Next thing I'd like for the range is an air-driven linear slide with its own guided table, sold through our dealers to people who build small assembly and packing machines. They want to bolt a tool straight to it without adding a guide of their own. Dealers order by bore and stroke, so this one is 20 mm bore, 200 mm stroke. Plan on 3,000 a year. They only want to stock one version, so it must be possible to feed both chambers from either end.

It runs on filtered air, normally 6 bar and 8 at most, from an outside valve, between 5 and 60 °C in ordinary workshop dust. The table has to carry 17.6 kg lying level at low speed, or take a 16 N m roll moment on its own. With light loads it should reach 1 m/s, and it must stop softly at both ends, adjustable with a screwdriver. Some customers will add round 4 mm position switches, or stops to shorten the stroke, so leave them a place for both.

The room in most machines is 445 mm long, 90 wide and 52 high. Keep it under 2.8 kg, because some of these ride on another axis. The base must fit the plates people already have: four holes on 391 x 36 mm, M4 from above or M6 from below. The tool side is four M5 on 50 x 40, and the air ports are M5. I need a works cost of no more than about €170, or the dealers can't list it near €450. How you make it and who supplies what is up to you.

**Design reasoning**

**1. What the loads come to**

The piston area is π × 20²/4 = 314 mm², so the thrust is 188 N at 6 bar and 251 N at 8 bar, before seal friction. The payload weighs 173 N. The roll moment of 16 N m is the harder case: it equals 260 N on the table's far edge, 61.5 mm from the guide. At 1 m/s the driven chamber takes 0.31 litres of compressed air a second.

**2. Getting the force out of the tube**

- A rod cylinder needs at least 250 mm for stroke and end covers, and 200 mm more when the rod is out. That is 450 mm or more, over the 445 allowed.
- A magnetically coupled piston fits, but a jammed load can pull the table off its piston.
- I choose a slotted tube with a solid link through the slot. The price is a seal that must open and close as the table passes.

The piston group is 130 mm long. With 201 mm of travel and two 9.5 mm spigots, the body comes to 350 mm. The extra millimetre keeps tolerances from shortening the stroke.

**3. One ball rail beside the bore**

- A rail on top gives 31.5 + 16 + about 10 = 57.5 mm of height, against 52 allowed.
- A rail on each side adds about 33 mm to the 78 mm width, against 90 allowed.
- A plain slide as wide as the 45 mm cylinder part would carry 16,000/45 = 356 N on each side. At a friction of 0.15 that costs 107 N of the 188 N thrust.

So there is one bought size 15 rail with two ball blocks, 56 mm between centres. The roll moment puts 16,000/12.6 = 1,270 N on each flank, or 635 N on each flank of a block. That loads the block like 1,270 N straight down, against a 4.61 kN rating. Buying a standard guide also serves the cost aim, since grinding our own tracks would not fit it.

The rail tips about its edge, 7.1 mm from the screws. If two M3 screws took it all, each would see 1,130 N, or 225 MPa. They pull on one tapped steel strip in a T-slot, which spreads the load and replaces nine loose nuts.

**4. The body**

It is extruded 6063-T6. The section is about 1,450 mm², so it weighs 1.4 kg; in steel it would weigh 4 kg and break the mass limit. A slotted bore tries to open at the slot. At 8 bar the 8 mm floor under it bends with 16 N/mm × 14 mm = 224 N mm per mm, which gives about 23 MPa. The bore is a precision extrusion to H11, gauged and not machined, again for cost. The rail's seat and shoulder and the ends are milled in one set-up.

**5. Closing the slot twice**

*Inside*, a hard polyurethane belt completes the bore. Feather lips seal on sloping seats, ribs take the air load into steps, and barbed fins hang it in the slot when there is no air. A soft belt would be pushed into the 4 mm slot. Between the piston seals it dips 7 mm and runs through the yoke.

*Outside*, a 0.15 mm stainless band keeps dust out. It rises 8 mm over a roller within 45.5 mm. Its tightest curve is 45.5²/(6 × 8) = 43 mm, which gives about 340 MPa. Each pass bends it both ways, so fatigue sets the limit: with smooth edges about 40% of full-hard 301's 1,275 MPa tensile strength, or 510 MPa. Two magnet strips hold it down, so it needs no tensioner.

**6. A link that pushes but does not guide**

If yoke and table were bolted together, bore and rail would fight each other. A loose steel coupler sits between them, with 0.08 mm of play along the stroke at each of its two fits, and 0.5 mm of float sideways and upward in the table. At 251 N its drive faces bear about 10 MPa.

The push acts about 17 mm above the bore axis. The resulting 4.3 N m goes into acetal wear rings, as about 38 N on lands 113 mm apart. The die-cast yoke's 3.2 mm web runs in the 4 mm slot. Acetal separators 3.7 mm wide touch the slot's walls before it can.

**7. Air from either end**

Two 4 mm passages run beside the bore. Each head cover joins its own chamber to one passage, and its second pair of ports to the other. The covers are therefore drilled differently, but both come from one solid profile. At 3,000 of each, that avoids paying for casting dies. Side ports stand 14 mm apart, for fittings of 12 mm across flats. Two of the eight ports stay open and six are plugged.

**8. Soft stops, switches and added stops**

Over the last 15 mm a brass boss enters a floating seal in the piston, and the trapped air leaves past a needle. On the return stroke the same seal lifts and lets air onto the whole piston. A circlip keeps each needle in.

Magnets in the wear rings face two switch grooves on the far side, each with an entry at mid-length. Top T-slots 34 mm apart take added stops, which meet steel stoppers in the table's ends.

**9. How the pieces are made**

- **Extruded and cut:** body, table, belt, slide strips and side scraper. Each needs a constant section.
- **Machined from bar or profile:** head covers, pistons, bosses, needles, roller and nut strip.
- **Moulded in PBT-GF30 or acetal:** guide covers, end covers, belt clamps, wear rings and separators. These need draft, with parting lines off the running faces.
- **Moulded in NBR:** piston seals, cushion seals and scrapers.
- **Cast:** yoke in A380; coupler in C45 steel with ground drive faces.
- **Stamped or headed:** dust band, spacers and stoppers.
- **Bought:** guide, screws, pins, O-rings, balls, circlips, magnets, plugs, roller shaft and label.

There are no cables on the unit; hoses go to the outside valve.

**10. Assembly and service**

1. Stick the magnet strips in the slot, slide in the nut strip, screw down the rail and run on the blocks.
2. Build the pistons, press the separators into the yoke, pin the pistons in and thread the belt through.
3. Feed this group into the bore. Add coupler, roller and dust band.
4. Slide the strips into the table and lower it over the coupler; 0.5 mm lead-ins find it blind. Push its shoulder against the blocks and screw it down.
5. Fit the end covers, with stoppers, scrapers and spacers inside.
6. Fit balls, bosses, O-rings, needles and plugs to the head covers. Screw these on, then push in the belt clamps. Stroke the table before tightening the set screws, and don't pull the band taut.
7. Fit the guide covers and label. Test leakage and cushions.

For service, eight screws free the table and expose the band. The needles are set from the far side.

**11. Check against the brief**

- **Room 445 x 90 x 52:** met, 402 x 78 x 46 mm without air fittings. Fittings on the end ports have 43 mm of length left. Those on the side ports have only 12 mm of width, so a tight machine must use the end ports.
- **Mass under 2.8 kg:** met, 2.49 kg.
- **Bore 20, stroke 200:** met, with 201 mm between stops.
- **17.6 kg, or 16 N m roll:** met by calculation, to be proved by test. With the table at one end, friction under three M4 screws must hold the head cover: 3 × 3.9 kN × 0.15 × 14 mm = 25 N m with class 8.8 screws, against 16 N m. Each screw must therefore keep at least 2.6 kN, and the tightening torque has to be fixed to ensure it. This is the smallest margin in the path. The table itself sees about 19 MPa, against some 70 MPa that 6063-T6 stands in fatigue.
- **8 bar, 5 to 60 °C:** the body is met by calculation, as its 23 MPa is a third of the same fatigue strength and leaves room for the cushions' pressure peaks. The belt is to be tested hot, when it is softest.
- **1 m/s and soft stops:** to be tested, once the heaviest load that the cushions can stop at that speed is worked out. Each needle has a screwdriver slot, so adjustment is met. The air moves at up to 51 m/s, in the 2.8 mm risers of the head covers.
- **Both chambers from either end, M5 ports:** met. To change ends, the user moves two plugs.
- **Base and tool patterns:** met, with 4.5 mm holes over M6 threads on 391 x 36 mm, and four M5 on 50 x 40 mm.
- **Switches:** the grooves fit; the magnets' field there is to be tested.
- **Added stops:** slots and stoppers are there; the stops themselves are not designed.
- **Dust:** to be tested. The magnet strips will also attract steel chips. The test must include them, and if they lift the band, a tensioner must replace the strips.
- **€170:** not costed. The bought guide, the unmachined bore and the shared head cover profile serve it, but quotes at 3,000 a year are needed before release.

design.py (build123d, millimetres) builds the pieces and their assembly, and ends with product, the parts list, where each made piece names the folder of its shop programs. Its other words: bodies: what moves as one, the first standing still; joins: how the copies of a body hold; joints: a tree, each at 0 in the pose drawn; holds_by: the pair that keeps a setting, or hand, or load; flexible: thin and springy; stops: copies that meet at the end of a range; couples: gears, screws, belts and cables; order: each copy with the way it comes from, and how far; show: about six seconds of the product at work; stands: false if it is held, hung or bolted down; mounted: what a wall, door or bench holds; bends: pressed aside as the other moves; in_place: wound, tied or threaded where it sits; carries: the load of its use; yearly: how many are made in a year; spec: the ratings, loads, sizes and flows of such a product; drives: what moves each axis; tools: tool points with their payload; tolerances: datums, sizes and fits that matter, by piece. Part 1 of 2:

FILE: design.py
"""Rodless pneumatic slide with a ball guide: 20 mm bore, 200 mm stroke, both chambers fed from either end."""
import math

from build123d import *


# Whole slide: x along the stroke, y = 0 through the bore, z = 0 on the base
STROKE = 200
TRAVEL = STROKE + 1  # from stop to stop, so that no tolerance shortens the stroke
BORE = 20
BORE_Z = 18
BORE_TOP = BORE_Z + BORE / 2
BODY_L = 350
HALF_W = 22.5  # half the cylinder part, the head covers and the table end covers
NEAR_Y = -55.5  # rail-side edge
TABLE_X = -TRAVEL / 2  # the table stands at the left end

# Ball guide, miniature size 15
RAIL_Y, RAIL_Z = -39, 19.5
RAIL_L, RAIL_W, RAIL_WAIST, RAIL_H = 348, 15, 12.6, 10
RAIL_PITCH, RAIL_HOLES, RAIL_SINK, RAIL_SCREW_L = 40, 9, 4.5, 12
RAIL_LINE, RAIL_LINE_Z = 0.5, 4.2  # the vee that marks one flank
BLOCK_L, BLOCK_STEEL_L, BLOCK_W = 42.1, 26.7, 32
BLOCK_GAP, BLOCK_H = 4, 16  # underside and top, above the rail's seat
BLOCK_SPACING = 56
BLOCK_HOLES, BLOCK_THREAD = (20, 25), 4
END_SEAL_T = 2
CAP_SCREWS, CAP_SINK, CAP_THREAD = [(-11, 10), (11, 10)], 1, 4.5

# Body
BODY_H = 31.5
FOOT_H = 3
LEDGE_Y, LEDGE_Z = -51, 19
BASE_RELIEF_Y, BASE_RELIEF = (-33, -7), 0.6
SUPPORT_Y, SUPPORT_Z = 18, (7.5, 10.5)  # groove for side supports in the far side
SHOULDER_H = 1.5  # the rail's reference edge
ADJUSTER_Y = 17  # T-slots for stroke adjusters
ADJUSTER_SLOT = [(4.5, 1.8), (6.4, 4.8)]  # width and depth of each level
NUT_SLOT = [(3.7, 2), (6.4, 5.5), (3.7, 7.5)]  # under the rail
NUT_L, NUT_W, NUT_T = 345, 6, 3  # one tapped strip for all rail screws, between the guide covers' pegs
BAND_GROOVE_W, BAND_Z = 8.8, 31.2
PASSAGE_D, PASSAGE_Y, PASSAGE_Z = 4, 13.5, 10
SWITCH_D, SWITCH_Y, SWITCH_ZS, SWITCH_MOUTH = 4.2, 20, (14.5, 21), 3  # for round 4 mm switches
SWITCH_ENTRY = (35, 5)  # at mid-length a switch drops into each groove, and slides from there to its place
BORE_LEAD = 0.6  # lead-in for the seals
LOW_SCREW_Z = 4.7
HEAD_SCREWS = [(-10.2, 28.5), (10.2, 28.5), (0, LOW_SCREW_Z)]
COVER_SCREW_L, COVER_THREAD = 30, 10.5
M3_CLEAR, M4_CLEAR, M3_SINK_D, M4_SINK_D, M4_SINK = 3.4, 4.5, 6, 7.4, 4.4

# Slot: z from the top of the bore
SLOT_W = 4
LIP_Y = 4  # the sloping seats of the belt's lips leave the bore here
LIP_Z = math.sqrt((BORE / 2) ** 2 - LIP_Y**2) - BORE / 2
STEP_Y, SEAT_TOP, STEP_Z = 2.7, 0.25, 1  # the steps take the air's load from the belt's ribs
CATCH_Z, CATCH = 2, 0.5  # above its neck the slot widens at 45 degrees, and the belt's barbs hang there
BAND_MAGNET, BAND_MAGNET_PLAY = (349, 1.5, 1), 0.1  # a magnet strip on each side holds the dust band down, without tension
BAND_MAGNET_Y, BAND_MAGNET_Z = (BAND_GROOVE_W - BAND_MAGNET[1] - BAND_MAGNET_PLAY) / 2, BAND_Z - BAND_MAGNET[2]

# Seal belt and dust band are straight when loose. A wave is (level half-length, half-length at its foot, rise).
BELT_L, BELT_WAVE = 398, (24, 58, -7)
BELT_T, BELT_WAY = 1.4, 8.8  # hard polyurethane, 60 Shore D, which spans the slot at cushion pressure and 60 C
LIP_PRELOAD, LIP_ROOT = 0.25, (2.3, 0.35)  # the seat bends each feather lip down by this much, flush with the bore
RIB_Y, RIB_T = 2.6, 0.45
FIN_Y, FIN_T, FIN_H, BARB = 1.85, 0.55, 2.9, 0.3
BAND_L, BAND_W, BAND_T, BAND_LIFT = 399, 8.4, 0.15, 8

# Head cover: x from the face on the body
HEAD_L, HEAD_H = 25, 33.5
PAD_W, PAD_H = 19, 1
PAD_GROOVE_Y, PAD_GROOVE = 12, 0.5  # outer edge and depth of the groove along each side of the pad
SPIGOT_D, SPIGOT_L = 19.9, 9.5
SPIGOT_RECESS_D, SPIGOT_RECESS = 16, 0.5  # lets air onto the piston at the end of its stroke
GASKET_X, GASKET_ROOT, GASKET_GROOVE = -6, 17.8, 2
MOUNT_X, MOUNT_Y, MOUNT_SINK, MOUNT_THREAD = 20.5, 18, 4.5, 12  # M4 from above or M6 from below, on 391 x 36
CLAMP_SLOT_W, CLAMP_SLOT_Z, CLAMP_FLOOR_R = 9.4, (26.8, 31.8), BORE / 2 + 0.1
BAND_MOUTH_W, BAND_MOUTH_H, BAND_MOUTH_Z, BAND_MOUTH = 10, 2.5, 31.4, 3  # the mouth that the band enters by, and its depth
SET_SCREWS, SET_SCREW_L = [(10, -3), (10, 3), (20, 0)], 3
OWN_PORT, OTHER_PORT = (0, 15), (12.5, 20)  # y, z of the M5 x 0.8 ports in the end face
OWN_SIDE, OTHER_SIDE = (5.2, 14.5), (14.2, 25.3)  # x, z of the M5 x 0.8 ports in the far side: 14 apart, for fittings of 12 across flats
PORT_THREAD, PLUG_L = 6.2, 5
GALLERY_D, SIDE_GALLERY_D, RISER_D = 3, 3.8, 2.8
BALL_D, BALL_Z, BALL_SEAT_L, BALL_PRESS = 3, 2.2, 4, 0.03  # the balls shut the risers, in reamed seats
CROSS_BALL_D, CROSS_BALL_SUNK, CROSS_SEAT_L = 4, 2.7, 5  # this one shuts the left cover's cross gallery
NEEDLE_Z, NEEDLE_RISER_Y, BYPASS_Y, BYPASS_D = 23.2, 8, 3.8, 2.2
NEEDLE_BORE, NEEDLE_BORE_L, NEEDLE_THREAD_L, NEEDLE_ROOM_L, NEEDLE_PITCH = 7, 7.8, 13.7, 16, 0.5  # the tap's lead lies beyond the seated needle's thread
RING_SEAT_D, RING_SEAT = 7.2, 0.75
BOSS_D, BOSS_L, BOSS_BORE, BOSS_SEAT_D, BOSS_TAIL_L, BOSS_PRESS = 6, 18.5, 3, 5, 8, 0.03
NEEDLE_SUNK, NEEDLE_GROOVE_Z, NEEDLE_GROOVE, NEEDLE_ROOT = 2.8, 2.5, 1.3, 5.4
NEEDLE_HEAD_D, NEEDLE_HEAD_L, NEEDLE_THREAD, NEEDLE_STEM_D, NEEDLE_CONE, NEEDLE_TIP_D = 6.9, 4, (5.3, 9.4), 2.6, (12.2, 15), 1.2
NEEDLE_SLOT, NEEDLE_TAP_DRILL = (0.8, 1), 3.5
RETAINER_BORE, RETAINER_BORE_L, RETAINER_SUNK, RETAINER_GROOVE_D, RETAINER_GROOVE = 8, 2, 0.75, 8.4, 0.9  # for a circlip DIN 472 8 x 0.8
RETAINER_T, RETAINER_W, RETAINER_LUG, RETAINER_GAP, RETAINER_HOLE = 0.8, 1.1, 2.4, 2.4, 1
CLAMP_L, CLAMP_FACE, CLAMP_FACE_Z = 24, (1, 11.6, 6.4), 29.8
CLAMP_PANEL = (0.2, 8, 3)  # the sunk panel in its face
CLAMP_LEAD, CLAMP_NOSE, CLAMP_NOSE_Z = 6, 0.6, 30  # its prongs end in wedges, below the tops of the belt's fins
CLAMP_PLAY, CLAMP_BITE = 0.15, 0.15  # it slides in freely, and bites only when the set screws press it down

# Guide cover
GUIDE_W, GUIDE_WALL, GUIDE_DRAFT = 32.7, 2.2, 0.5
GUIDE_RIB_Y, GUIDE_RIB_T = 3.2, 1.1
VENTS, VENT_W, VENT_H, VENT_PITCH, VENT_Z = 7, 16, 1.4, 3.2, 20.4
PEG_D, PEG_L, PEG_Z = 3.4, 2, RAIL_Z - NUT_SLOT[1][1]  # sits in the nut slot

# Table: x from its middle
TABLE_L, TABLE_TOP, TABLE_RELIEF = 100, 46, 0.8
TABLE_LOW = BODY_H + 1
TABLE_SEAT = RAIL_Z + BLOCK_H
NEAR_LAND, FAR_LAND_Y, LAND_SLOPE = (-46, -24), -2.5, 1.4
LOAD_HOLES, LOAD_Y, LOAD_THREAD = (50, 40), -12.5, 8  # four M5
BLOCK_SCREW_Z, BLOCK_SCREW_L = 42, 10
TABLE_SHOULDER_Y = RAIL_Y + BLOCK_W / 2  # the blocks' reference edge
CHANNEL_W, CHANNEL_LOW, CHANNEL_TOP, CHANNEL_R, CHANNEL_CORNER = 10, 35.2, 40.7, 90, 2.5  # clears the dust band, slack or taut
STRIP_Y, STRIP_GROOVE = 13.4, (2.2, 3.4, 2.5)  # mouth, floor and depth of a dovetail
SIDE_SCRAPER_Y, SIDE_GROOVE = 20, (1.4, 2.6, 2.5)
STRIP_PLAY, STRIP_FLOAT = 0.3, 0.6  # the strips ride on the body, with this room sideways and upward

# Table end cover: x from the face on the table
END_T, END_DRAFT = 6, 1
END_GAP = 0.15  # the cover clears the table and the stoppers' heads, so that its screws clamp it on the spacer alone
END_X = TABLE_L / 2 - END_T
END_TOP = TABLE_TOP - TABLE_RELIEF
END_SCREW_Y, END_SCREW_Z, END_SINK_D, END_SINK, END_THREAD = 15.7, 40, 6.2, 2.2, 7
STOPPER_Y, STOPPER_Z, STOPPER_D, STOPPER_L = 6.3, 40.8, 5, 4.7
STOPPER_HEAD_D, STOPPER_HEAD_L = 6.2, 1.5
SPACER_W, SPACER_H, SPACER_T, SPACER_Z = 41, 10.2, 1.5, 39
SCRAPER_W, SCRAPER_T, SCRAPER_Z = 11, 2, (34, 36.4)
END_POCKETS = [(0, STOPPER_Z, 3.4, 6.4), (11, STOPPER_Z, 1.2, 6.4), (13.5, 35, 13, 1.8)]  # y, z, width, height
STRIP_L = 2 * END_X - 0.8
BAND_WAVE = (0, END_X + SPACER_T, BAND_LIFT)  # from scraper to scraper

# Piston group: x from the table's middle, z from the bore's axis, but from the base for coupler and roller
PISTON_FACE = (BODY_L - TRAVEL) / 2 - SPIGOT_L
PISTON_D, PISTON_BACK, PISTON_TAIL = 19, 58.5, 23
SEAL_GROOVE, SEAL_ROOT, SEAL_L = (60, 63.5), 14, 3
CUP_LIP_T, CUP_SQUEEZE = 0.65, 0.3  # each lip of a cup seal is drawn so far into the face that it seals on
CUSHION_BORE, CUSHION_DEPTH, CUSHION_MOUTH = 7, 19, 8
CUSHION_GROOVE, CUSHION_GROOVE_D, CUSHION_SEAL_L = (60.6, 63.8), 10, 2.8
CUSHION_HEEL_D, CUSHION_HEEL_L, CUSHION_RIM_D, CUSHION_RIM_T = 9, 1.9, 9.8, 0.9  # the cushion seal floats: air passes round its heel, and its rim centres it
CUSHION_V_D, CUSHION_V_W = 7.2, 0.3  # the floor between its lip and its rim
NOTCHES, NOTCH_W, NOTCH_DRAFT = 6, 1.5, 3  # in the cushion seal's rim
SOCKET_D, SHANK_D = 13, 12.96
PIN_D, PIN_L, PIN_X, PIN_Z = 4, 18, 30, -1
YOKE_D, YOKE_END, WEB_T, WEB_END, YOKE_HEAD_W, YOKE_DRAFT = 18.6, 36, 3.2, 26, 8, 3
YOKE_HEAD_LOW, YOKE_HEAD_TOP = 13.8, 19  # the head stays under the band, even if that is pulled straight
KEY_W, KEY_L = 3, 2
RING_D, RING_WAIST, RING_LAND, RING_FLAT, RING_RAMP_X = 19.8, 17.4, 4, 0.5, 48
RING_RIB_W, RING_RIB_GAP = 2.5, 0.2  # the rib on the ramp bears on the belt's middle, and pushes its barbs through the slot's neck
MAGNET, MAGNET_X = (10, 6, 2.5), 47  # magnetised along the stroke; each gives 6 mT in the switch grooves
BITE = 0.15  # a magnet's crush ribs and the barbs on a separator's peg stand so far into their fit
SEPARATOR_L, SEPARATOR_T, SEPARATOR_PEG_D, SEPARATOR_PEG_L, SEPARATOR_PEG_Z = 8, 2.2, 2, 4, 8.4
SEPARATOR_ARMS, SEPARATOR_SHOE = (6, SLOT_W - 0.3, -2), (3.4, 6, 0.6)  # length, width, underside from the top of the slot
COUPLER_L, COUPLER_WAIST, COUPLER_W, COUPLER_T, COUPLER_Z, COUPLER_R = 20, 14, 20, 5, 32.8, 1.6
COUPLER_PLAY, COUPLER_FLOAT = 0.08, 0.5  # along the stroke; sideways and upward
COUPLER_FORK = YOKE_HEAD_W + 0.5
LEAD_IN = 0.5  # on the coupler, its notch in the yoke, and its pocket in the table
ROLLER_D, ROLLER_L, ROLLER_WINDOW = 6, 8, (7, 8.6)
ROLLER_Z = BAND_Z + BAND_LIFT - ROLLER_D / 2
SHAFT_D, SHAFT_L = 2, 20

SIDES = (-1, 1)
ON_FLOOR = (Align.CENTER, Align.CENTER, Align.MIN)
HANGING = (Align.CENTER, Align.CENTER, Align.MAX)
RAIL_XS = [(k - (RAIL_HOLES - 1) / 2) * RAIL_PITCH for k in range(RAIL_HOLES)]
BLOCK_SCREWS = [((b * BLOCK_SPACING + i * BLOCK_HOLES[0]) / 2, RAIL_Y + j * BLOCK_HOLES[1] / 2) for b in SIDES for j in SIDES for i in SIDES]
LOAD_SCREWS = [(i * LOAD_HOLES[0] / 2, LOAD_Y + j * LOAD_HOLES[1] / 2) for j in SIDES for i in SIDES]


def outline(points, plane=Plane.XY, radius=0):
    """A closed sketch through (u, v) or (u, v, corner radius)."""
    with BuildSketch() as sketch:
        with BuildLine():
            Polyline([p[:2] for p in points], close=True)
        make_face()
        for u, v, r in [(*p, radius)[:3] for p in points]:
            if r:
                fillet(sketch.vertices().sort_by_distance((u, v, 0))[0], r)
    face = sketch.face()
    return plane * (face if face.normal_at().Z > 0 else -face)


def both_sides(half):
    """The points of a half outline, followed by their mirror images."""
    return half + [(-p[0], *p[1:]) for p in reversed(half) if p[0]]


def t_slot(y, top, levels):
    """The points of a stepped slot in a top face, from +y to -y."""
    depths = [0] + [depth for _, depth in levels]
    half = [(width / 2, top - depths[k + i]) for k, (width, _) in enumerate(levels) for i in (0, 1)]
    return [(y + u, z) for u, z in both_sides(half)]


def dovetail(y, groove):
    """The points of a dovetail groove in the table's underside, from -y to +y."""
    mouth, floor, depth = groove
    return [(y + u, z, 0.3) for u, z in both_sides([(-mouth / 2, TABLE_LOW), (-floor / 2, TABLE_LOW + depth)])]


def wave_arcs(wave):
    """Radius and angle (degrees) of the four equal arcs of a wave."""
    level, foot, rise = wave
    return ((foot - level) ** 2 + rise**2) / (4 * abs(rise)), 2 * math.degrees(math.atan(abs(rise) / (foot - level)))


def wave_line(wave, z, offset, start, end):
    """A strip's path in the XZ plane at height z with its wave about x = 0, or the parallel that lies offset above it."""
    level, foot, rise = wave
    lean = math.copysign(math.radians(wave_arcs(wave)[1]), rise)
    turn_x, turn_z = (level + foot) / 2 + offset * math.sin(lean), z + rise / 2 + offset * math.cos(lean)
    low, high = z + offset, z + offset + rise
    with BuildLine(Plane.XZ) as path:
        Line((start, low), (-foot, low))
        Line((foot, low), (end, low))
        for side in SIDES:
            TangentArc((side * foot, low), (side * turn_x, turn_z), tangent=(-side, 0))
        if level:
            Line((-level, high), (level, high))
            for side in SIDES:
                TangentArc((side * level, high), (side * turn_x, turn_z), tangent=(side, 0))
        else:
            ThreePointArc((-turn_x, turn_z), (0, high), (turn_x, turn_z))
    return Wire.combine(path.edges())[0]


def beyond_wave(wave, z, offset, far):
    """The sketch in the XZ plane between a wave's parallel and the height far."""
    ends = [(-PISTON_FACE, 0, z + offset), (-PISTON_FACE, 0, far), (PISTON_FACE, 0, far), (PISTON_FACE, 0, z + offset)]
    return Face(Wire.combine([*wave_line(wave, z, offset, -PISTON_FACE, PISTON_FACE).edges(), *Wire.make_polygon(ends, close=False).edges()])[0])


def hole(at, along, d, depth, **more):
    """A drilled hole; more: tap, tap_depth, pitch, countersink."""
    return dict(at=at, along=along, d=d, depth=depth, **more)


def drill(holes):
    """Cuts holes, with their drill points, threads and countersinks, from the part that is being built."""
    for h in holes:
        r, mouth = h["d"] / 2, h.get("tap", h["d"]) / 2
        sink = h.get("countersink", 0) / 2
        points = [(0, 0), (sink, 0), (mouth, sink - mouth)] if sink else [(0, 0), (mouth, 0)]
        if "tap" in h:
            points += [(mouth, h["tap_depth"]), (r, h["tap_depth"])]
        points += [(r, h["depth"]), (0, h["depth"] + r / math.tan(math.radians(h.get("angle", 140) / 2)))]
        across = Plane(h["at"], z_dir=h["along"])
        revolve(outline(points, Plane(h["at"], across.x_dir, -across.y_dir)), Axis(h["at"], h["along"]), mode=Mode.SUBTRACT)


# ---------------------------------------------------------------- fixed link


def body_section(stock=0):
    """The extrusion; stock is left on the rail's seat and shoulder."""
    seat, shoulder_y, edge_y = RAIL_Z + stock, RAIL_Y + RAIL_W / 2 - stock, RAIL_Y - RAIL_W / 2 - 0.5
    ridge_y, ridge_z = 2 * BAND_MAGNET_Y - BAND_GROOVE_W / 2, CATCH_Z + CATCH
    belt_seat = [(ridge_y, ridge_z, 0), (SLOT_W / 2 + CATCH, ridge_z, 0), (SLOT_W / 2, CATCH_Z, 0), (SLOT_W / 2, STEP_Z, 0.15),
                 (STEP_Y, STEP_Z, 0), (STEP_Y, SEAT_TOP, 0), (2 * LIP_Y - STEP_Y, 2 * LIP_Z - SEAT_TOP, 0)]
    slot = [(BAND_GROOVE_W / 2, BODY_H, 0), (BAND_GROOVE_W / 2, BAND_MAGNET_Z, 0), (ridge_y, BAND_MAGNET_Z, 0), *((y, BORE_TOP + z, r) for y, z, r in belt_seat)]
    near, far = BASE_RELIEF_Y
    base = [(NEAR_Y, 0), (near, 0), (near + 1, BASE_RELIEF), (far - 1, BASE_RELIEF), (far, 0), (HALF_W, 0)]
    far_side = [(HALF_W, FOOT_H, 0.8), (SUPPORT_Y, FOOT_H, 1), (SUPPORT_Y, SUPPORT_Z[0], 1), (HALF_W, SUPPORT_Z[1], 1), (HALF_W, BODY_H, 1)]
    top = t_slot(ADJUSTER_Y, BODY_H, ADJUSTER_SLOT) + both_sides(slot) + t_slot(-ADJUSTER_Y, BODY_H, ADJUSTER_SLOT)
    shelf = [(-HALF_W, BODY_H, 1), (-HALF_W, RAIL_Z + SHOULDER_H, 1), (shoulder_y, RAIL_Z + SHOULDER_H, 0), (shoulder_y, seat, 0)]
    nut_slot = [(y, seat, 0) if z == RAIL_Z else (y, z, 0.2) for y, z in t_slot(RAIL_Y, RAIL_Z, NUT_SLOT)]
    near_side = [(edge_y + stock, seat, 0), (edge_y - RAIL_Z + LEDGE_Z, LEDGE_Z), (LEDGE_Y, LEDGE_Z, 1), (LEDGE_Y, FOOT_H, 1), (NEAR_Y, FOOT_H, 0.8)]
    with BuildSketch() as section:
        add(outline(base + far_side + top + shelf + nut_slot + near_side, radius=0.4))
        with Locations((0, BORE_Z)):
            Circle(BORE / 2, mode=Mode.SUBTRACT)
        with Locations([(side * PASSAGE_Y, PASSAGE_Z) for side in SIDES]):
            Circle(PASSAGE_D / 2, mode=Mode.SUBTRACT)
        with Locations([(SWITCH_Y, z) for z in SWITCH_ZS]):
            Circle(SWITCH_D / 2, mode=Mode.SUBTRACT)
            Rectangle(SWITCH_D, SWITCH_MOUTH, align=(Align.MIN, Align.CENTER), mode=Mode.SUBTRACT)
    return Plane.YZ * section.face()


BODY_HOLES = [hole((end * BODY_L / 2, y, z), (-end, 0, 0), 3.3, COVER_THREAD + 2.5, tap=4, tap_depth=COVER_THREAD, angle=118)
              for end in SIDES for y, z in HEAD_SCREWS + [(RAIL_Y, LOW_SCREW_Z)]]
BORE_LEADS = [hole((end * BODY_L / 2, 0, BORE_Z), (-end, 0, 0), BORE - 0.5, 2, countersink=BORE + 2 * BORE_LEAD) for end in SIDES]


def make_body():
    with BuildPart() as body:
        extrude(body_section(), BODY_L / 2, both=True)
        with BuildSketch(Plane.XZ.offset(-HALF_W)):
            with Locations([(0, z) for z in SWITCH_ZS]):
                SlotOverall(*SWITCH_ENTRY)
        extrude(amount=HALF_W - SWITCH_Y, mode=Mode.SUBTRACT)
        drill(BODY_HOLES + BORE_LEADS)
    return body.part


NUT_HOLES = [hole((x, 0, 0), (0, 0, -1), 2.5, NUT_T + 2, tap=3, tap_depth=NUT_T + 1.2, countersink=3.6) for x in RAIL_XS]


def make_rail_nut():
    with BuildPart() as nut:
        Box(NUT_L, NUT_W, NUT_T, align=HANGING)
        drill(NUT_HOLES)
    return nut.part


def clamp_slot():
    """The way for belt, clamp and band through a head cover; its arched floor continues the spigot."""
    with BuildSketch() as slot:
        with Locations((0, CLAMP_SLOT_Z[0])):
            RectangleRounded(CLAMP_SLOT_W, CLAMP_SLOT_Z[1] - CLAMP_SLOT_Z[0], 0.2, align=(Align.CENTER, Align.MIN))
        with Locations((0, BORE_Z)):
            Circle(CLAMP_FLOOR_R, mode=Mode.SUBTRACT)
    return Plane.YZ * slot.face()


def head_section():
    floor = HEAD_H - PAD_GROOVE
    half = [(HALF_W, 0, 0.5), (HALF_W, HEAD_H, 0.5), (PAD_GROOVE_Y, HEAD_H, 0.3), (PAD_GROOVE_Y - 0.3, floor, 0.3), (PAD_W / 2 + 0.3, floor, 0.3), (PAD_W / 2, HEAD_H + PAD_H, 0.4)]
    return outline(both_sides(half), Plane.YZ)


def head_holes(end):
    """The drillings of the right (1) or left (-1) head cover by name, as they lie before the left one is mirrored.
    Each cover joins its own chamber to one passage of the body, and its second pair of ports to the other passage."""
    own_y, other_y = -end * PASSAGE_Y, end * PASSAGE_Y
    (own_x, own_z), (other_x, other_z) = OWN_SIDE, OTHER_SIDE
    inward, outward, across, up, down = (-1, 0, 0), (1, 0, 0), (0, -1, 0), (0, 0, 1), (0, 0, -1)
    port = dict(d=4.2, depth=PORT_THREAD + 1.6, tap=5, tap_depth=PORT_THREAD, countersink=5.5)
    needle = (own_x, HALF_W, NEEDLE_Z)
    risers = [(own_x, own_y, own_z), (other_x, PASSAGE_Y, other_z - 0.5), (own_x, NEEDLE_RISER_Y, NEEDLE_Z)]
    crossings = [(other_x, HALF_W, PASSAGE_Z)] if other_y < 0 else []
    return {
        "screw holes": [hole((HEAD_L, y, z), inward, M4_CLEAR, HEAD_L + 0.3) for y, z in HEAD_SCREWS],
        "screw counterbores": [hole((HEAD_L, y, z), inward, M4_SINK_D, M4_SINK, angle=180) for y, z in HEAD_SCREWS],
        "end ports": [hole((HEAD_L, y, z), inward, **port) for y, z in (OWN_PORT, OTHER_PORT)],
        "end galleries": [hole((HEAD_L, *at), inward, GALLERY_D, HEAD_L - x + 1) for at, x in ((OWN_PORT, own_x), (OTHER_PORT, other_x))],
        "mounting counterbores": [hole((MOUNT_X, side * MOUNT_Y, HEAD_H), down, M4_SINK_D, MOUNT_SINK, angle=180) for side in SIDES],
        "mounting holes": [hole((MOUNT_X, side * MOUNT_Y, HEAD_H), down, M4_CLEAR, HEAD_H - MOUNT_THREAD) for side in SIDES],
        "set screws": [hole((x, y, HEAD_H + PAD_H), down, 2.5, 4.8, tap=3, tap_depth=3.9) for x, y in SET_SCREWS],
        # The far side
        "side ports": [hole((own_x, HALF_W, own_z), across, **port), hole((other_x, HALF_W, other_z), across, **port | {"depth": HALF_W - PASSAGE_Y})],
        "side galleries": [hole((own_x, HALF_W, own_z), across, SIDE_GALLERY_D, HALF_W - min(own_y, 0) + 0.5, angle=118),
                           *(hole(at, across, SIDE_GALLERY_D, HALF_W - other_y + 0.5, angle=118) for at in crossings)],
        "cross ball seat": [hole(at, across, CROSS_BALL_D - BALL_PRESS, CROSS_SEAT_L, angle=180, countersink=CROSS_BALL_D + 0.5) for at in crossings],
        "circlip bore": [hole(needle, across, RETAINER_BORE, RETAINER_BORE_L, angle=180)],
        "circlip groove": [hole((own_x, HALF_W - RETAINER_SUNK, NEEDLE_Z), across, RETAINER_GROOVE_D, RETAINER_GROOVE, angle=180)],
        "needle bore": [hole((own_x, HALF_W - RETAINER_BORE_L, NEEDLE_Z), across, NEEDLE_BORE, NEEDLE_BORE_L - RETAINER_BORE_L, angle=180, countersink=NEEDLE_BORE + 0.6)],
        "needle thread": [hole(needle, across, NEEDLE_TAP_DRILL, NEEDLE_ROOM_L, tap=4, tap_depth=NEEDLE_THREAD_L, pitch=NEEDLE_PITCH)],
        "needle seat": [hole(needle, across, BYPASS_D, HALF_W - BYPASS_Y + 0.5)],
        "mounting threads": [hole((MOUNT_X, side * MOUNT_Y, 0), up, 5, MOUNT_THREAD + 2.5, tap=6, tap_depth=MOUNT_THREAD, countersink=6.4) for side in SIDES],
        "risers": [hole((x, y, 0), up, RISER_D, z + 0.5) for x, y, z in risers],
        "ball seats": [hole((x, y, 0), up, BALL_D - BALL_PRESS, BALL_SEAT_L, angle=180, countersink=3.5) for x, y, _ in risers],
        "ring seats": [hole((0, side * PASSAGE_Y, PASSAGE_Z), outward, RING_SEAT_D, RING_SEAT, angle=180) for side in SIDES],
        "links": [hole((0, y, PASSAGE_Z), outward, GALLERY_D, x + 0.5) for y, x in ((own_y, own_x), (other_y, other_x))],
        "bypass": [hole((SPIGOT_RECESS - SPIGOT_L, BYPASS_Y, NEEDLE_Z), outward, BYPASS_D, SPIGOT_L + own_x)],
        "air way": [hole((-SPIGOT_L, 0, BORE_Z), outward, BOSS_SEAT_D - 0.2, SPIGOT_L + own_x + 2)],
        "boss seat": [hole((SPIGOT_RECESS - SPIGOT_L, 0, BORE_Z), outward, BOSS_SEAT_D, BOSS_TAIL_L + 1, angle=180, countersink=BOSS_SEAT_D + 0.6)],
    }


def head_cover(end):
    r, root, half = SPIGOT_D / 2, GASKET_ROOT / 2, GASKET_GROOVE / 2
    spigot = [(0, 0), (0, r), (GASKET_X + half, r), (GASKET_X + half, root), (GASKET_X - half, root), (GASKET_X - half, r), (1 - SPIGOT_L, r),
              (-SPIGOT_L, r - 0.5), (-SPIGOT_L, SPIGOT_RECESS_D / 2), (SPIGOT_RECESS - SPIGOT_L, SPIGOT_RECESS_D / 2), (SPIGOT_RECESS - SPIGOT_L, 0)]
    with BuildPart() as cover:
        extrude(head_section(), HEAD_L)
        extrude(clamp_slot(), HEAD_L, dir=(1, 0, 0), mode=Mode.SUBTRACT)
        with BuildSketch(Plane.YZ):
            with Locations((0, BAND_MOUTH_Z)):
                SlotOverall(BAND_MOUTH_W, BAND_MOUTH_H)
        extrude(amount=BAND_MOUTH, mode=Mode.SUBTRACT)
        revolve(outline(spigot, Plane.XY.offset(BORE_Z)), Axis((0, 0, BORE_Z), (1, 0, 0)))
        with Locations((HEAD_L, 0, 0)):  # the low counterbore opens to the base
            Box(M4_SINK, M4_SINK_D, LOW_SCREW_Z, align=(Align.MAX, Align.CENTER, Align.MIN), mode=Mode.SUBTRACT)
        for holes in head_holes(end).values():
            drill(holes)
        if end < 0:
            mirror(about=Plane.YZ, mode=Mode.REPLACE)
    return cover.part


def make_right_head_cover():
    return head_cover(1)


def make_left_head_cover():
    return head_cover(-1)


def guide_cover_cells(z):
    """The outlines at height z of the three cells that are cored from below; the ribs between them carry the screw's load"""
    lean = z * math.tan(math.radians(GUIDE_DRAFT + 0.1))
    inner, outer, seat = GUIDE_WALL + lean, HEAD_L - GUIDE_WALL - lean, HEAD_L - M4_SINK - 2 - lean
    middle, rib = GUIDE_RIB_Y - GUIDE_RIB_T / 2 - lean, GUIDE_RIB_Y + GUIDE_RIB_T / 2 + lean
    clear, wide = M4_SINK_D / 2 + 1.8 + lean, GUIDE_W / 2 - GUIDE_WALL - lean
    cell = [(inner, rib), (seat, rib), (seat + clear - rib, clear), (outer, clear), (outer, wide), (inner, wide)]
    cells = [[(x, side * y) for x, y in cell] for side in SIDES] + [[(inner, -middle), (seat, -middle), (seat, middle), (inner, middle)]]
    return [outline(points, Plane.XY.offset(z), 0.8) for points in cells]


def guide_cover_room():
    with BuildPart() as room:
        for sections in zip(guide_cover_cells(0), guide_cover_cells(HEAD_H - GUIDE_WALL)):
            loft(sections, ruled=True)
        fillet(room.edges().group_by(Axis.Z)[-1], 0.6)
    return room.part


def guide_cover_openings():
    """Slots, counterbore and screw hole, all drawn out toward +x."""
    face = Plane((HEAD_L, 0, 0), (0, -1, 0), (-1, 0, 0))
    with BuildPart() as openings:
        with BuildSketch(face):
            with Locations((0, VENT_Z)), GridLocations(1, VENT_PITCH, 1, VENTS):
                Rectangle(VENT_W, VENT_H)
        extrude(amount=M4_SINK, taper=1)
        with BuildSketch(face):
            SlotCenterToCenter(2 * LOW_SCREW_Z, M4_SINK_D + 0.2, rotation=90)
        extrude(amount=M4_SINK, taper=1)
        with Locations(face * Pos(0, LOW_SCREW_Z)):
            Cone(M4_CLEAR / 2 + 0.15, M4_CLEAR / 2 - 0.1, HEAD_L, align=ON_FLOOR)
        split(bisect_by=Plane.XY)
    return openings.part


def make_guide_cover():
    lean = HEAD_H * math.tan(math.radians(GUIDE_DRAFT))
    with BuildPart() as cover:
        extrude(outline(both_sides([(GUIDE_W / 2, 0), (GUIDE_W / 2 - lean, HEAD_H, 0.4)]), Plane.YZ), HEAD_L)
        add(guide_cover_room(), mode=Mode.SUBTRACT)
        add(guide_cover_openings(), mode=Mode.SUBTRACT)
        with Locations(Plane((0, 0, PEG_Z), z_dir=(-1, 0, 0))):
            Cone(PEG_D / 2, PEG_D / 2 - 0.2, PEG_L, align=ON_FLOOR)
    return cover.part


def belt_section():
    """Arched underside, feather lips that air lays on their seats, ribs that bear on the slot's steps, and barbed fins that hold it up without air"""
    tip, neck = (LIP_Y + 0.1, LIP_Z + LIP_PRELOAD), SLOT_W / 2
    rib = [(RIB_Y, STEP_Z - RIB_T), (RIB_Y, STEP_Z)]
    fin = [(FIN_Y, STEP_Z), (neck - 0.1, CATCH_Z - 0.1), (neck + BARB, CATCH_Z + BARB), (FIN_Y, FIN_H), (FIN_Y - FIN_T + 0.1, FIN_H), (FIN_Y - FIN_T, BELT_T)]
    with BuildSketch() as section:
        with BuildLine():
            Polyline(both_sides([tip, LIP_ROOT, *rib, *fin]))
            ThreePointArc((-tip[0], tip[1]), (0, 0), tip)
        make_face()
    return Plane.YZ * section.face()


def make_seal_belt():
    """A straight extrusion, whose free shape is its sealing shape. Between the piston seals it flexes under the separators and through the yoke's tube."""
    with BuildPart() as belt:
        extrude(belt_section(), BELT_L / 2, both=True)
    return belt.part


def make_dust_band():
    """Drawn as it lies, lifted over the roller; the origin is in the middle of that wave."""
    start, end = -BAND_L / 2 - TABLE_X, BAND_L / 2 - TABLE_X
    with BuildPart() as band:
        sweep(outline(both_sides([(BAND_W / 2, 0), (BAND_W / 2, BAND_T)]), Plane.YZ.offset(start)), wave_line(BAND_WAVE, 0, 0, start, end))
    return band.part


def clamp_prongs(x):
    """Three prongs straddle the belt's fins, one under each set screw. The outer two pinch its lips and stand on the slot's floor"""
    middle, inner, outer, draft = FIN_Y - FIN_T - CLAMP_PLAY, RIB_Y + CLAMP_PLAY, CLAMP_SLOT_W / 2 - CLAMP_PLAY, 0.04
    floor = BORE_Z + math.sqrt(CLAMP_FLOOR_R**2 - (outer - draft) ** 2)
    centre = both_sides([(middle - draft, BORE_TOP + BELT_T - CLAMP_BITE), (middle, CLAMP_NOSE_Z), (middle - draft, BAND_Z)])
    edge = [(inner + draft, BORE_TOP - CLAMP_BITE / 2), (outer - draft, floor), (outer, CLAMP_NOSE_Z), (outer - draft, BAND_Z), (inner + draft, BAND_Z), (inner, CLAMP_NOSE_Z)]
    return [outline(points, Plane.YZ.offset(x)) for points in (centre, edge, [(-y, z) for y, z in edge])]


def make_belt_clamp():
    thick, wide, high = CLAMP_FACE
    with BuildPart() as clamp:
        extrude(clamp_prongs(thick / 2), -CLAMP_L - thick / 2)
        for side, z in zip(SIDES, (CLAMP_SLOT_Z[0], BAND_Z)):
            lead = [(-CLAMP_L, CLAMP_NOSE_Z + side * CLAMP_NOSE / 2), (-CLAMP_L, z), (CLAMP_LEAD - CLAMP_L, z)]
            extrude(outline(lead, Plane.XZ), wide, both=True, mode=Mode.SUBTRACT)
        plate = outline([(0, -wide / 2), (thick, -wide / 2), (thick, wide / 2), (0, wide / 2)], Plane.XY.offset(CLAMP_NOSE_Z))
        extrude(plate, CLAMP_FACE_Z + high / 2 - CLAMP_NOSE_Z)
        extrude(-plate, CLAMP_NOSE_Z - CLAMP_FACE_Z + high / 2, taper=1)
        with Locations((thick, 0, CLAMP_FACE_Z)):
            Box(*CLAMP_PANEL, align=(Align.MAX, Align.CENTER, Align.CENTER), mode=Mode.SUBTRACT)
    return clamp.part


BOSS_PROFILE = [(BOSS_SEAT_D / 2 - 0.25, -BOSS_TAIL_L), ((BOSS_SEAT_D + BOSS_PRESS) / 2, 0.8 - BOSS_TAIL_L), ((BOSS_SEAT_D + BOSS_PRESS) / 2, 0),
                (BOSS_D / 2, 0), (BOSS_D / 2, BOSS_L - 2), (BOSS_D / 2 - 0.7, BOSS_L)]


def make_cushion_boss():
    with BuildPart() as boss:
        revolve(outline([(BOSS_BORE / 2, -BOSS_TAIL_L), *BOSS_PROFILE, (BOSS_BORE / 2, BOSS_L)], Plane.XZ), Axis.Z)
    return boss.part


NEEDLE_PROFILE = [(NEEDLE_HEAD_D / 2, 0), (NEEDLE_HEAD_D / 2, NEEDLE_HEAD_L - 0.3), (NEEDLE_HEAD_D / 2 - 0.3, NEEDLE_HEAD_L), (2, NEEDLE_HEAD_L),
                  (2, NEEDLE_THREAD[1] - 0.4), (1.6, NEEDLE_THREAD[1]), (NEEDLE_STEM_D / 2, NEEDLE_THREAD[1] + 0.4),
                  (NEEDLE_STEM_D / 2, NEEDLE_CONE[0]), (NEEDLE_TIP_D / 2, NEEDLE_CONE[1])]
NEEDLE_GROOVES = [(NEEDLE_GROOVE_Z - NEEDLE_GROOVE / 2, NEEDLE_ROOT), (NEEDLE_HEAD_L, 3.2)]  # O-ring groove and thread relief: start, root diameter


def make_cushion_needle():
    """The slotted head is at z = 0; the M4 x 0.5 thread and the cone point to +z."""
    with BuildPart() as needle:
        revolve(outline([(0, 0), *NEEDLE_PROFILE, (0, NEEDLE_CONE[1])], Plane.XZ), Axis.Z)
        with BuildSketch(Plane.XZ):
            with Locations([(root / 2, z) for z, root in NEEDLE_GROOVES]):
                Rectangle(2, NEEDLE_GROOVE, align=Align.MIN)
        revolve(axis=Axis.Z, mode=Mode.SUBTRACT)
        Box(NEEDLE_BORE, *NEEDLE_SLOT, align=ON_FLOOR, mode=Mode.SUBTRACT)
    return needle.part


# ---------------------------------------------------------------- table


def table_section(stock=0):
    """The extrusion; stock is left on the two lands, and on the seat and shoulder for the blocks."""
    top, run = TABLE_TOP + stock, stock * LAND_SLOPE / TABLE_RELIEF
    channel = both_sides([(-CHANNEL_W / 2 - 0.5, TABLE_LOW, 0.4), (-CHANNEL_W / 2 - 0.5, CHANNEL_LOW, 0.4)])
    shoulder = [(TABLE_SHOULDER_Y - stock, TABLE_SEAT - stock), (TABLE_SHOULDER_Y - stock, TABLE_LOW + LEAD_IN + stock), (TABLE_SHOULDER_Y + LEAD_IN, TABLE_LOW)]
    under = [(NEAR_Y, TABLE_SEAT - stock), *shoulder, *dovetail(-STRIP_Y, STRIP_GROOVE), *channel,
             *dovetail(STRIP_Y, STRIP_GROOVE), *dovetail(SIDE_SCRAPER_Y, SIDE_GROOVE), (HALF_W, TABLE_LOW, 0.4)]
    over = [(HALF_W, top), (FAR_LAND_Y + run, top), (FAR_LAND_Y - LAND_SLOPE, END_TOP), (NEAR_LAND[1] + LAND_SLOPE, END_TOP), (NEAR_LAND[1] - run, top),
            (NEAR_LAND[0] + run, top), (NEAR_LAND[0] - LAND_SLOPE, END_TOP), (NEAR_Y, END_TOP, 0.4)]
    return outline(under + over, Plane.YZ)


BLOCK_SCREW_MOUTHS = [(x, y, TABLE_TOP if y > NEAR_LAND[0] else END_TOP) for x, y in BLOCK_SCREWS]
TABLE_HOLES = {
    "block screw holes": [hole((x, y, TABLE_TOP), (0, 0, -1), M3_CLEAR, TABLE_TOP - TABLE_SEAT + 0.3) for x, y in BLOCK_SCREWS],
    "block screw counterbores": [hole(at, (0, 0, -1), M3_SINK_D, at[2] - BLOCK_SCREW_Z, angle=180, countersink=M3_SINK_D + 0.4) for at in BLOCK_SCREW_MOUTHS],
    "load holes": [hole((x, y, TABLE_TOP), (0, 0, -1), 4.2, LOAD_THREAD + (3 if y < -HALF_W else 1.6), tap=5, tap_depth=LOAD_THREAD, countersink=5.6)
                   for x, y in LOAD_SCREWS],
    "end cover holes": [hole((end * END_X, side * END_SCREW_Y, END_SCREW_Z), (-end, 0, 0), 2.5, END_THREAD + 1.5, tap=3, tap_depth=END_THREAD, countersink=3.4)
                        for end in SIDES for side in SIDES],
}
POCKET = (COUPLER_L + COUPLER_PLAY, COUPLER_W + 2 * COUPLER_FLOAT, COUPLER_R)
POCKET_TOP = COUPLER_Z + COUPLER_T + COUPLER_FLOAT


def make_table():
    with BuildPart() as table:
        extrude(table_section(), TABLE_L / 2, both=True)
        with Locations([(end * (END_X + END_T / 2), 0, 0) for end in SIDES]):  # rebates for the end covers
            Box(END_T, 2 * HALF_W, TABLE_TOP, align=ON_FLOOR, mode=Mode.SUBTRACT)
            Box(END_T, -2 * TABLE_SHOULDER_Y, TABLE_SEAT, align=ON_FLOOR, mode=Mode.SUBTRACT)
        channel = both_sides([(CHANNEL_W / 2, BAND_Z), (CHANNEL_W / 2, CHANNEL_TOP, CHANNEL_CORNER)])  # curved way for the dust band
        arch = Axis((0, 0, CHANNEL_TOP - CHANNEL_R), (0, 1, 0))
        revolve(outline(channel, Plane.YZ).rotate(arch, -45), arch, 90, mode=Mode.SUBTRACT)
        with BuildSketch(Plane.XY.offset(TABLE_LOW)):
            RectangleRounded(*POCKET)
        extrude(amount=POCKET_TOP - TABLE_LOW, mode=Mode.SUBTRACT)
        with BuildSketch(Plane.XY.offset(TABLE_LOW)):
            RectangleRounded(*POCKET)
            offset(amount=LEAD_IN)
        extrude(amount=2 * LEAD_IN, taper=45, mode=Mode.SUBTRACT)
        for holes in TABLE_HOLES.values():
            drill(holes)
    return table.part


def end_cover_room():
    """All that is cored from the back: seats for spacer, stoppers and scraper, screw holes and pockets"""
    floor = Plane.YZ.offset(SPACER_T)
    with BuildPart() as room:
        with BuildSketch(Plane.YZ):
            with Locations((0, SPACER_Z)):
                RectangleRounded(SPACER_W + 0.3, SPACER_H + 0.3, 1)
        extrude(amount=SPACER_T, taper=END_DRAFT)
        neck, head = BAND_W / 2 + 0.2, SCRAPER_W / 2 + 0.2
        seat = [(neck, TABLE_LOW - 1), (neck, SCRAPER_Z[0] - 0.15), (head, SCRAPER_Z[0] - 0.15), (head, SCRAPER_Z[1] + 0.15)]
        extrude(outline(both_sides(seat), Plane.YZ), SPACER_T + SCRAPER_T, taper=3)
        with BuildSketch(floor):
            for y, z, width, height in both_sides(END_POCKETS):
                with Locations((y, z)):
                    RectangleRounded(width, height, 0.5)
        extrude(amount=2.5, taper=END_DRAFT)
        with Locations(floor), Locations([(side * STOPPER_Y, STOPPER_Z) for side in SIDES]):
            Cone(STOPPER_HEAD_D / 2 + 0.15, STOPPER_HEAD_D / 2 + 0.1, STOPPER_HEAD_L + END_GAP, align=ON_FLOOR)
            Cone(STOPPER_D / 2 + 0.15, STOPPER_D / 2 + 0.08, END_T - SPACER_T, align=ON_FLOOR)
        with Locations(floor), Locations([(side * END_SCREW_Y, END_SCREW_Z) for side in SIDES]):
            Cone(M3_CLEAR / 2 + 0.05, M3_CLEAR / 2, END_T - SPACER_T - END_SINK, align=ON_FLOOR)
    return room.part


def make_table_end_cover():
    with BuildPart() as cover:
        extrude(outline(both_sides([(HALF_W - 0.1, TABLE_LOW), (HALF_W - 0.1, END_TOP)]), Plane.YZ.offset(END_GAP), 0.4), END_T - END_GAP, taper=END_DRAFT)
        add(end_cover_room(), mode=Mode.SUBTRACT)
        with Locations(Plane.YZ.offset(END_T)), Locations([(side * END_SCREW_Y, END_SCREW_Z) for side in SIDES]):
            Cone(END_SINK_D / 2 - 0.05, END_SINK_D / 2, END_SINK, align=HANGING, mode=Mode.SUBTRACT)
    return cover.part


def make_spacer():
    """Backs the stoppers and shuts the scraper in"""
    with BuildPart() as spacer:
        with BuildSketch():
            RectangleRounded(SPACER_W, SPACER_H, 1)
            with Locations([(side * END_SCREW_Y, END_SCREW_Z - SPACER_Z) for side in SIDES]):
                Circle(M3_CLEAR / 2, mode=Mode.SUBTRACT)
        extrude(amount=SPACER_T)
    return spacer.part


def stopper_section():
    head, shank = STOPPER_HEAD_D / 2, STOPPER_D / 2
    return outline([(0, 0), (head, 0, 0.3), (head, STOPPER_HEAD_L, 0.2), (shank, STOPPER_HEAD_L, 0.15), (shank, STOPPER_L, 0.4), (0, STOPPER_L)], Plane.XZ)


def make_stopper():
    """The hard face that a stroke adjuster's bolt or shock absorber meets."""
    with BuildPart() as stopper:
        revolve(stopper_section(), Axis.Z)
    return stopper.part


def make_scraper():
    """Its bevelled lip is drawn 0.1 into the dust band, which it wipes and lays back into the groove"""
    lip = BAND_Z + BAND_T - 0.1
    with BuildPart() as scraper:
        extrude(outline(both_sides([(BAND_W / 2, lip), (BAND_W / 2, SCRAPER_Z[0]), (SCRAPER_W / 2, SCRAPER_Z[0], 0.5), (SCRAPER_W / 2, SCRAPER_Z[1], 0.5)]), Plane.YZ), SCRAPER_T)
        extrude(outline([(0.6, lip), (SCRAPER_T, lip), (SCRAPER_T, TABLE_LOW + 0.5)], Plane.XZ), SCRAPER_W, both=True, mode=Mode.SUBTRACT)
    return scraper.part


def strip_section(groove, foot):
    """A strip that floats in a dovetail of the table and lies on the body; z = 0 is the table's underside."""
    mouth, floor, depth = groove
    neck, top = (mouth - STRIP_PLAY) / 2, depth - STRIP_FLOAT
    half = [(foot / 2, BODY_H - TABLE_LOW), (neck, 0), (neck + (floor - mouth) / 2 * top / depth, top, 0.3)]
    return outline(both_sides(half), Plane.YZ)


def slide_strip_section():
    return strip_section(STRIP_GROOVE, 1.6)


def side_scraper_section():
    return strip_section(SIDE_GROOVE, 0.8)


def make_slide_strip():
    with BuildPart() as strip:
        extrude(slide_strip_section(), STRIP_L / 2, both=True)
    return strip.part


def make_side_scraper():
    with BuildPart() as strip:
        extrude(side_scraper_section(), STRIP_L / 2, both=True)
    return strip.part


# ---------------------------------------------------------------- piston group


def yoke_mouth():
    """What is left open at the yoke's +x end: the belt's way in above, the notch for the wear ring's key below."""
    lean = math.tan(math.radians(YOKE_DRAFT))
    with BuildPart() as mouth:
        for start, width, height in ((WEB_END, BELT_WAY, BORE + 5), (YOKE_END - KEY_L - 0.3, KEY_W + 0.2, -BORE)):
            flare = width / 2 + (YOKE_END - start) * lean
            extrude(outline([(start, -width / 2), (YOKE_END, -flare), (YOKE_END, flare), (start, width / 2)]), height)
    return mouth.part


def yoke_casting():
    """Tube, web and sloping head, before the bore and the coupler's notch."""
    head = [(WEB_END + 0.5, YOKE_HEAD_LOW), (WEB_END + 0.5, YOKE_HEAD_LOW + 1.2), (COUPLER_WAIST / 2 + 2, YOKE_HEAD_TOP, 4)]
    with BuildPart() as yoke:
        with BuildSketch(Plane.YZ) as section:
            Circle(YOKE_D / 2)
            Rectangle(WEB_T, YOKE_HEAD_LOW + 0.5, align=(Align.CENTER, Align.MIN))
            fillet(section.vertices().filter_by(lambda v: 1 < v.Y < YOKE_D / 2), 0.8)
        extrude(amount=YOKE_END, both=True)
        extrude(outline(both_sides(head), Plane.XZ), YOKE_HEAD_W / 2, taper=2)
        extrude(-outline(both_sides(head), Plane.XZ), YOKE_HEAD_W / 2, taper=2)
        with PolarLocations(0, 2):
            add(yoke_mouth(), mode=Mode.SUBTRACT)
        fillet([yoke.edges().sort_by_distance((0, side * WEB_T / 2, YOKE_HEAD_LOW))[0] for side in SIDES], 0.5)
    return yoke.part


PIN_HOLES = [hole((end * PIN_X, YOKE_D / 2, PIN_Z), (0, -1, 0), PIN_D, YOKE_D + 1) for end in SIDES]
PEG_HOLES = [hole((end * WEB_END, 0, SEPARATOR_PEG_Z), (-end, 0, 0), SEPARATOR_PEG_D, SEPARATOR_PEG_L + 1, angle=118) for end in SIDES]


def make_yoke():
    with BuildPart() as yoke:
        add(yoke_casting())
        r = SOCKET_D / 2
        revolve(outline(both_sides([(YOKE_END, 0), (YOKE_END, r + 0.4), (YOKE_END - 0.4, r)])), Axis.X, mode=Mode.SUBTRACT)
        flank = (COUPLER_WAIST + COUPLER_PLAY) / 2
        notch = [(flank, COUPLER_Z - BORE_Z), (flank, YOKE_HEAD_TOP - LEAD_IN), (flank + 2 * LEAD_IN, YOKE_HEAD_TOP + LEAD_IN)]
        extrude(outline(both_sides(notch), Plane.XZ), YOKE_HEAD_W, both=True, mode=Mode.SUBTRACT)
        drill(PIN_HOLES + PEG_HOLES)
    return yoke.part


RAMP_OFFSET = LIP_Z - 0.15  # the ramps of piston and wear ring lie this far from the belt's path
PISTON_PROFILE = [(PISTON_TAIL, SHANK_D / 2 - 0.5), (PISTON_TAIL + 1, SHANK_D / 2), (PISTON_BACK, SHANK_D / 2), (PISTON_BACK, PISTON_D / 2 - 0.3),
                  (PISTON_BACK + 0.3, PISTON_D / 2), (PISTON_FACE - 0.6, PISTON_D / 2), (PISTON_FACE, PISTON_D / 2 - 0.3)]

def make_piston():
    floor = PISTON_FACE - CUSHION_DEPTH
    inside = [(PISTON_FACE, CUSHION_MOUTH / 2 + 0.3), (PISTON_FACE - 0.3, CUSHION_MOUTH / 2), (CUSHION_GROOVE[1], CUSHION_MOUTH / 2),
              (CUSHION_GROOVE[1], CUSHION_GROOVE_D / 2), (CUSHION_GROOVE[0], CUSHION_GROOVE_D / 2), (CUSHION_GROOVE[0], CUSHION_BORE / 2),
              (floor, CUSHION_BORE / 2), (floor - CUSHION_BORE / 2 / math.tan(math.radians(70)), 0)]
    with BuildPart() as piston:
        revolve(outline([(PISTON_TAIL, 0), *PISTON_PROFILE, *inside]), Axis.X)
        with BuildSketch():
            with Locations((SEAL_GROOVE[0], SEAL_ROOT / 2)):
                Rectangle(SEAL_GROOVE[1] - SEAL_GROOVE[0], BORE, align=Align.MIN)
        revolve(axis=Axis.X, mode=Mode.SUBTRACT)
        ramp = beyond_wave(BELT_WAVE, BORE / 2, RAMP_OFFSET, BORE).split(Plane.YZ.offset(RING_RAMP_X), Keep.BOTTOM)
        extrude(ramp, BORE, both=True, mode=Mode.SUBTRACT)
        drill([hole((PIN_X, BORE / 2, PIN_Z), (0, -1, 0), PIN_D, BORE)])
    return piston.part


RING_SPAN = (YOKE_END + 0.2, PISTON_BACK - 0.2)
RING_CHAMFER = 0.4


def wear_ring_bore():
    """Tapered for the core. Its narrow end carries the piston next to the head, and a chamfer clears the shoulder."""
    (start, end), r = RING_SPAN, SOCKET_D / 2
    return outline([(start, 0), (start, r + 0.26), (end - RING_CHAMFER, r + 0.06), (end, r + 0.06 + RING_CHAMFER), (end, 0)])


def wear_ring_channel():
    """The belt's way down through the ring: a ramp, then a window onto the piston's shank."""
    with BuildPart() as channel:
        extrude(outline(both_sides([(BELT_WAY / 2 - 0.1, 0), (BELT_WAY / 2 + 0.4, BORE / 2 + 1)]), Plane.YZ.offset(RING_SPAN[0])), RING_SPAN[1] - RING_SPAN[0])
        ramp = beyond_wave(BELT_WAVE, BORE / 2, RAMP_OFFSET, -1).split(Plane.YZ.offset(RING_RAMP_X), Keep.TOP)
        extrude(ramp, BORE, both=True, mode=Mode.SUBTRACT)
    return channel.part


def magnet_window(side):
    """The magnet lies on the piston's shank, between four crush ribs. There is a window on each side, so that one ring serves both ends."""
    length, width, _ = MAGNET
    with BuildSketch() as window:
        RectangleRounded(length + 0.1, width + 0.04, 0.3)
        with GridLocations(length / 2, width + 0.8 - 2 * BITE, 2, 2):
            Circle(0.4, mode=Mode.SUBTRACT)
    return Plane((MAGNET_X, 0, 0), (1, 0, 0), (0, side, 0)) * window.face()


def make_wear_ring():
    (start, end), r, waist = RING_SPAN, RING_D / 2, RING_WAIST / 2
    lands = [(start, 0), (start, r - 0.4), (start + 0.6, r), (start + RING_LAND - 1, r), (start + RING_LAND, waist),
             (end - RING_LAND, waist), (end - RING_LAND + 1, r), (end - 0.6, r), (end, r - 0.4), (end, 0)]
    with BuildPart() as ring:
        revolve(outline(lands), Axis.X)
        add(wear_ring_channel(), mode=Mode.SUBTRACT)
        rib = beyond_wave(BELT_WAVE, BORE / 2, -RING_RIB_GAP, 0).split(Plane.YZ.offset(RING_RAMP_X), Keep.TOP).split(Plane.YZ.offset(end - 0.8), Keep.BOTTOM)
        extrude(rib, RING_RIB_W / 2, both=True)
        extrude([magnet_window(side) for side in SIDES], BORE, mode=Mode.SUBTRACT)
        with Locations((start + 0.5, 0, -(SOCKET_D + YOKE_D) / 4)):
            Box(KEY_L + 0.5, KEY_W, 2, align=(Align.MAX, Align.CENTER, Align.CENTER))
        Box(2 * PISTON_FACE, RING_D - 2 * RING_FLAT, BORE + 1, mode=Mode.INTERSECT)  # flats keep parting line and gate off the bore
        revolve(wear_ring_bore(), Axis.X, mode=Mode.SUBTRACT)
    return ring.part


def cup_hollow(inner, outer, length):
    """The V between a cup seal's lips, as (r, z)."""
    middle, lip = (inner + outer) / 4, CUP_LIP_T - CUP_SQUEEZE
    return [(outer / 2 - lip, length), (middle + 0.2, 0.45 * length), (middle - 0.2, 0.45 * length), (inner / 2 + lip, length)]


def cup_section(inner, outer, length):
    """Heel at z = 0; the lips face the air that they hold."""
    r, big = inner / 2, outer / 2
    return [(r + 0.1, 0), (big - 0.1, 0), (big + CUP_SQUEEZE, length), *cup_hollow(inner, outer, length), (r - CUP_SQUEEZE, length)]


PISTON_SEAL = (SEAL_ROOT, BORE, SEAL_L)


def make_piston_seal():
    with BuildPart() as seal:
        revolve(outline(cup_section(*PISTON_SEAL), Plane.XZ), Axis.Z)
    return seal.part


def cushion_seal_hollow():
    """The V between the cushion seal's rim and its lip, as (r, z)."""
    floor = [((CUSHION_V_D - side * CUSHION_V_W) / 2, CUSHION_HEEL_L) for side in SIDES]
    return [(CUSHION_RIM_D / 2 - CUSHION_RIM_T, CUSHION_SEAL_L), *floor, (BOSS_D / 2 - CUP_SQUEEZE + CUP_LIP_T, CUSHION_SEAL_L)]


def cushion_seal_notches():
    """They cut the rim down to the heel, from the middle of the V outward."""
    with BuildPart() as notches:
        with BuildSketch(Plane.XY.offset(CUSHION_HEEL_L)):
            with PolarLocations(CUSHION_V_D / 2, NOTCHES):
                Rectangle(CUSHION_SEAL_L, NOTCH_W, align=(Align.MIN, Align.CENTER))
        extrude(amount=CUSHION_SEAL_L, taper=-NOTCH_DRAFT)
    return notches.part


def make_cushion_seal():
    """A check valve. The entering boss pushes its heel onto the groove's back wall and traps the cushion's air.
    Return air lifts it off that wall, and passes round it and through the notches onto the whole piston."""
    r, heel = BOSS_D / 2, CUSHION_HEEL_D / 2
    section = [(r + 0.1, 0), (heel, 0), (heel, CUSHION_HEEL_L), (CUSHION_RIM_D / 2, CUSHION_SEAL_L), *cushion_seal_hollow(), (r - CUP_SQUEEZE, CUSHION_SEAL_L)]
    with BuildPart() as seal:
        revolve(outline(section, Plane.XZ), Axis.Z)
        add(cushion_seal_notches(), mode=Mode.SUBTRACT)
    return seal.part


def make_belt_separator():
    """Its foot leads the belt down, its shoe lifts the band, and its side arms meet the slot's walls before the yoke can."""
    nose, slot_top = WEB_END + SEPARATOR_L, BAND_Z - BORE_Z
    with BuildPart() as separator:
        extrude(outline([(WEB_END, 3.5), (nose, 4.8, 2.5), (nose, slot_top + 1, 2), (WEB_END, slot_top + 3)], Plane.XZ), SEPARATOR_T / 2, both=True)
        for length, width, low in (SEPARATOR_ARMS, SEPARATOR_SHOE):
            with Locations((WEB_END, 0, slot_top + low)):
                Box(length, width, 6, align=(Align.MIN, Align.CENTER, Align.MIN))
        extrude(beyond_wave(BAND_WAVE, slot_top, -0.1, 2 * BORE), BORE, both=True, mode=Mode.SUBTRACT)
        extrude(beyond_wave(BELT_WAVE, BORE / 2, BELT_T + 0.05, 0), BORE, both=True, mode=Mode.SUBTRACT)
        r, tip = SEPARATOR_PEG_D / 2 + 0.04, WEB_END - SEPARATOR_PEG_L
        barbs = [point for x in (tip + 2, tip + 1) for point in ((x, r), (x, SEPARATOR_PEG_D / 2 + BITE))]
        revolve(outline([(WEB_END, 0), (WEB_END, r), *barbs, (tip, r - 0.2), (tip, 0)], Plane.XY.offset(SEPARATOR_PEG_Z)), Axis((0, 0, SEPARATOR_PEG_Z), (1, 0, 0)))
    return separator.part


SHAFT_GROOVE = (SHAFT_D + 0.3, ROLLER_Z - SHAFT_D / 2 - COUPLER_Z)  # width, height of its floor


def make_coupler():
    """Its two forks straddle the yoke's head; their tips drive the table."""
    with BuildPart() as coupler:
        with BuildSketch():
            RectangleRounded(COUPLER_L, COUPLER_W, COUPLER_R)
            with PolarLocations(COUPLER_WAIST / 2, 2):
                Rectangle(COUPLER_L, COUPLER_FORK, align=(Align.MIN, Align.CENTER), mode=Mode.SUBTRACT)
        extrude(amount=COUPLER_T)
        chamfer(coupler.edges().filter_by(Plane.XY), LEAD_IN)
        with BuildSketch():
            RectangleRounded(*ROLLER_WINDOW, 1)
        extrude(amount=COUPLER_T, mode=Mode.SUBTRACT)
        with Locations((0, 0, SHAFT_GROOVE[1])):
            Box(SHAFT_GROOVE[0], COUPLER_W, COUPLER_T, align=ON_FLOOR, mode=Mode.SUBTRACT)
    return coupler.part


ROLLER_BORE = SHAFT_D + 0.1


def make_band_roller():
    with BuildPart() as roller:
        Cylinder(ROLLER_D / 2, ROLLER_L)
        chamfer(roller.edges().filter_by(GeomType.CIRCLE), 0.3)
        Hole(ROLLER_BORE / 2)
    return roller.part
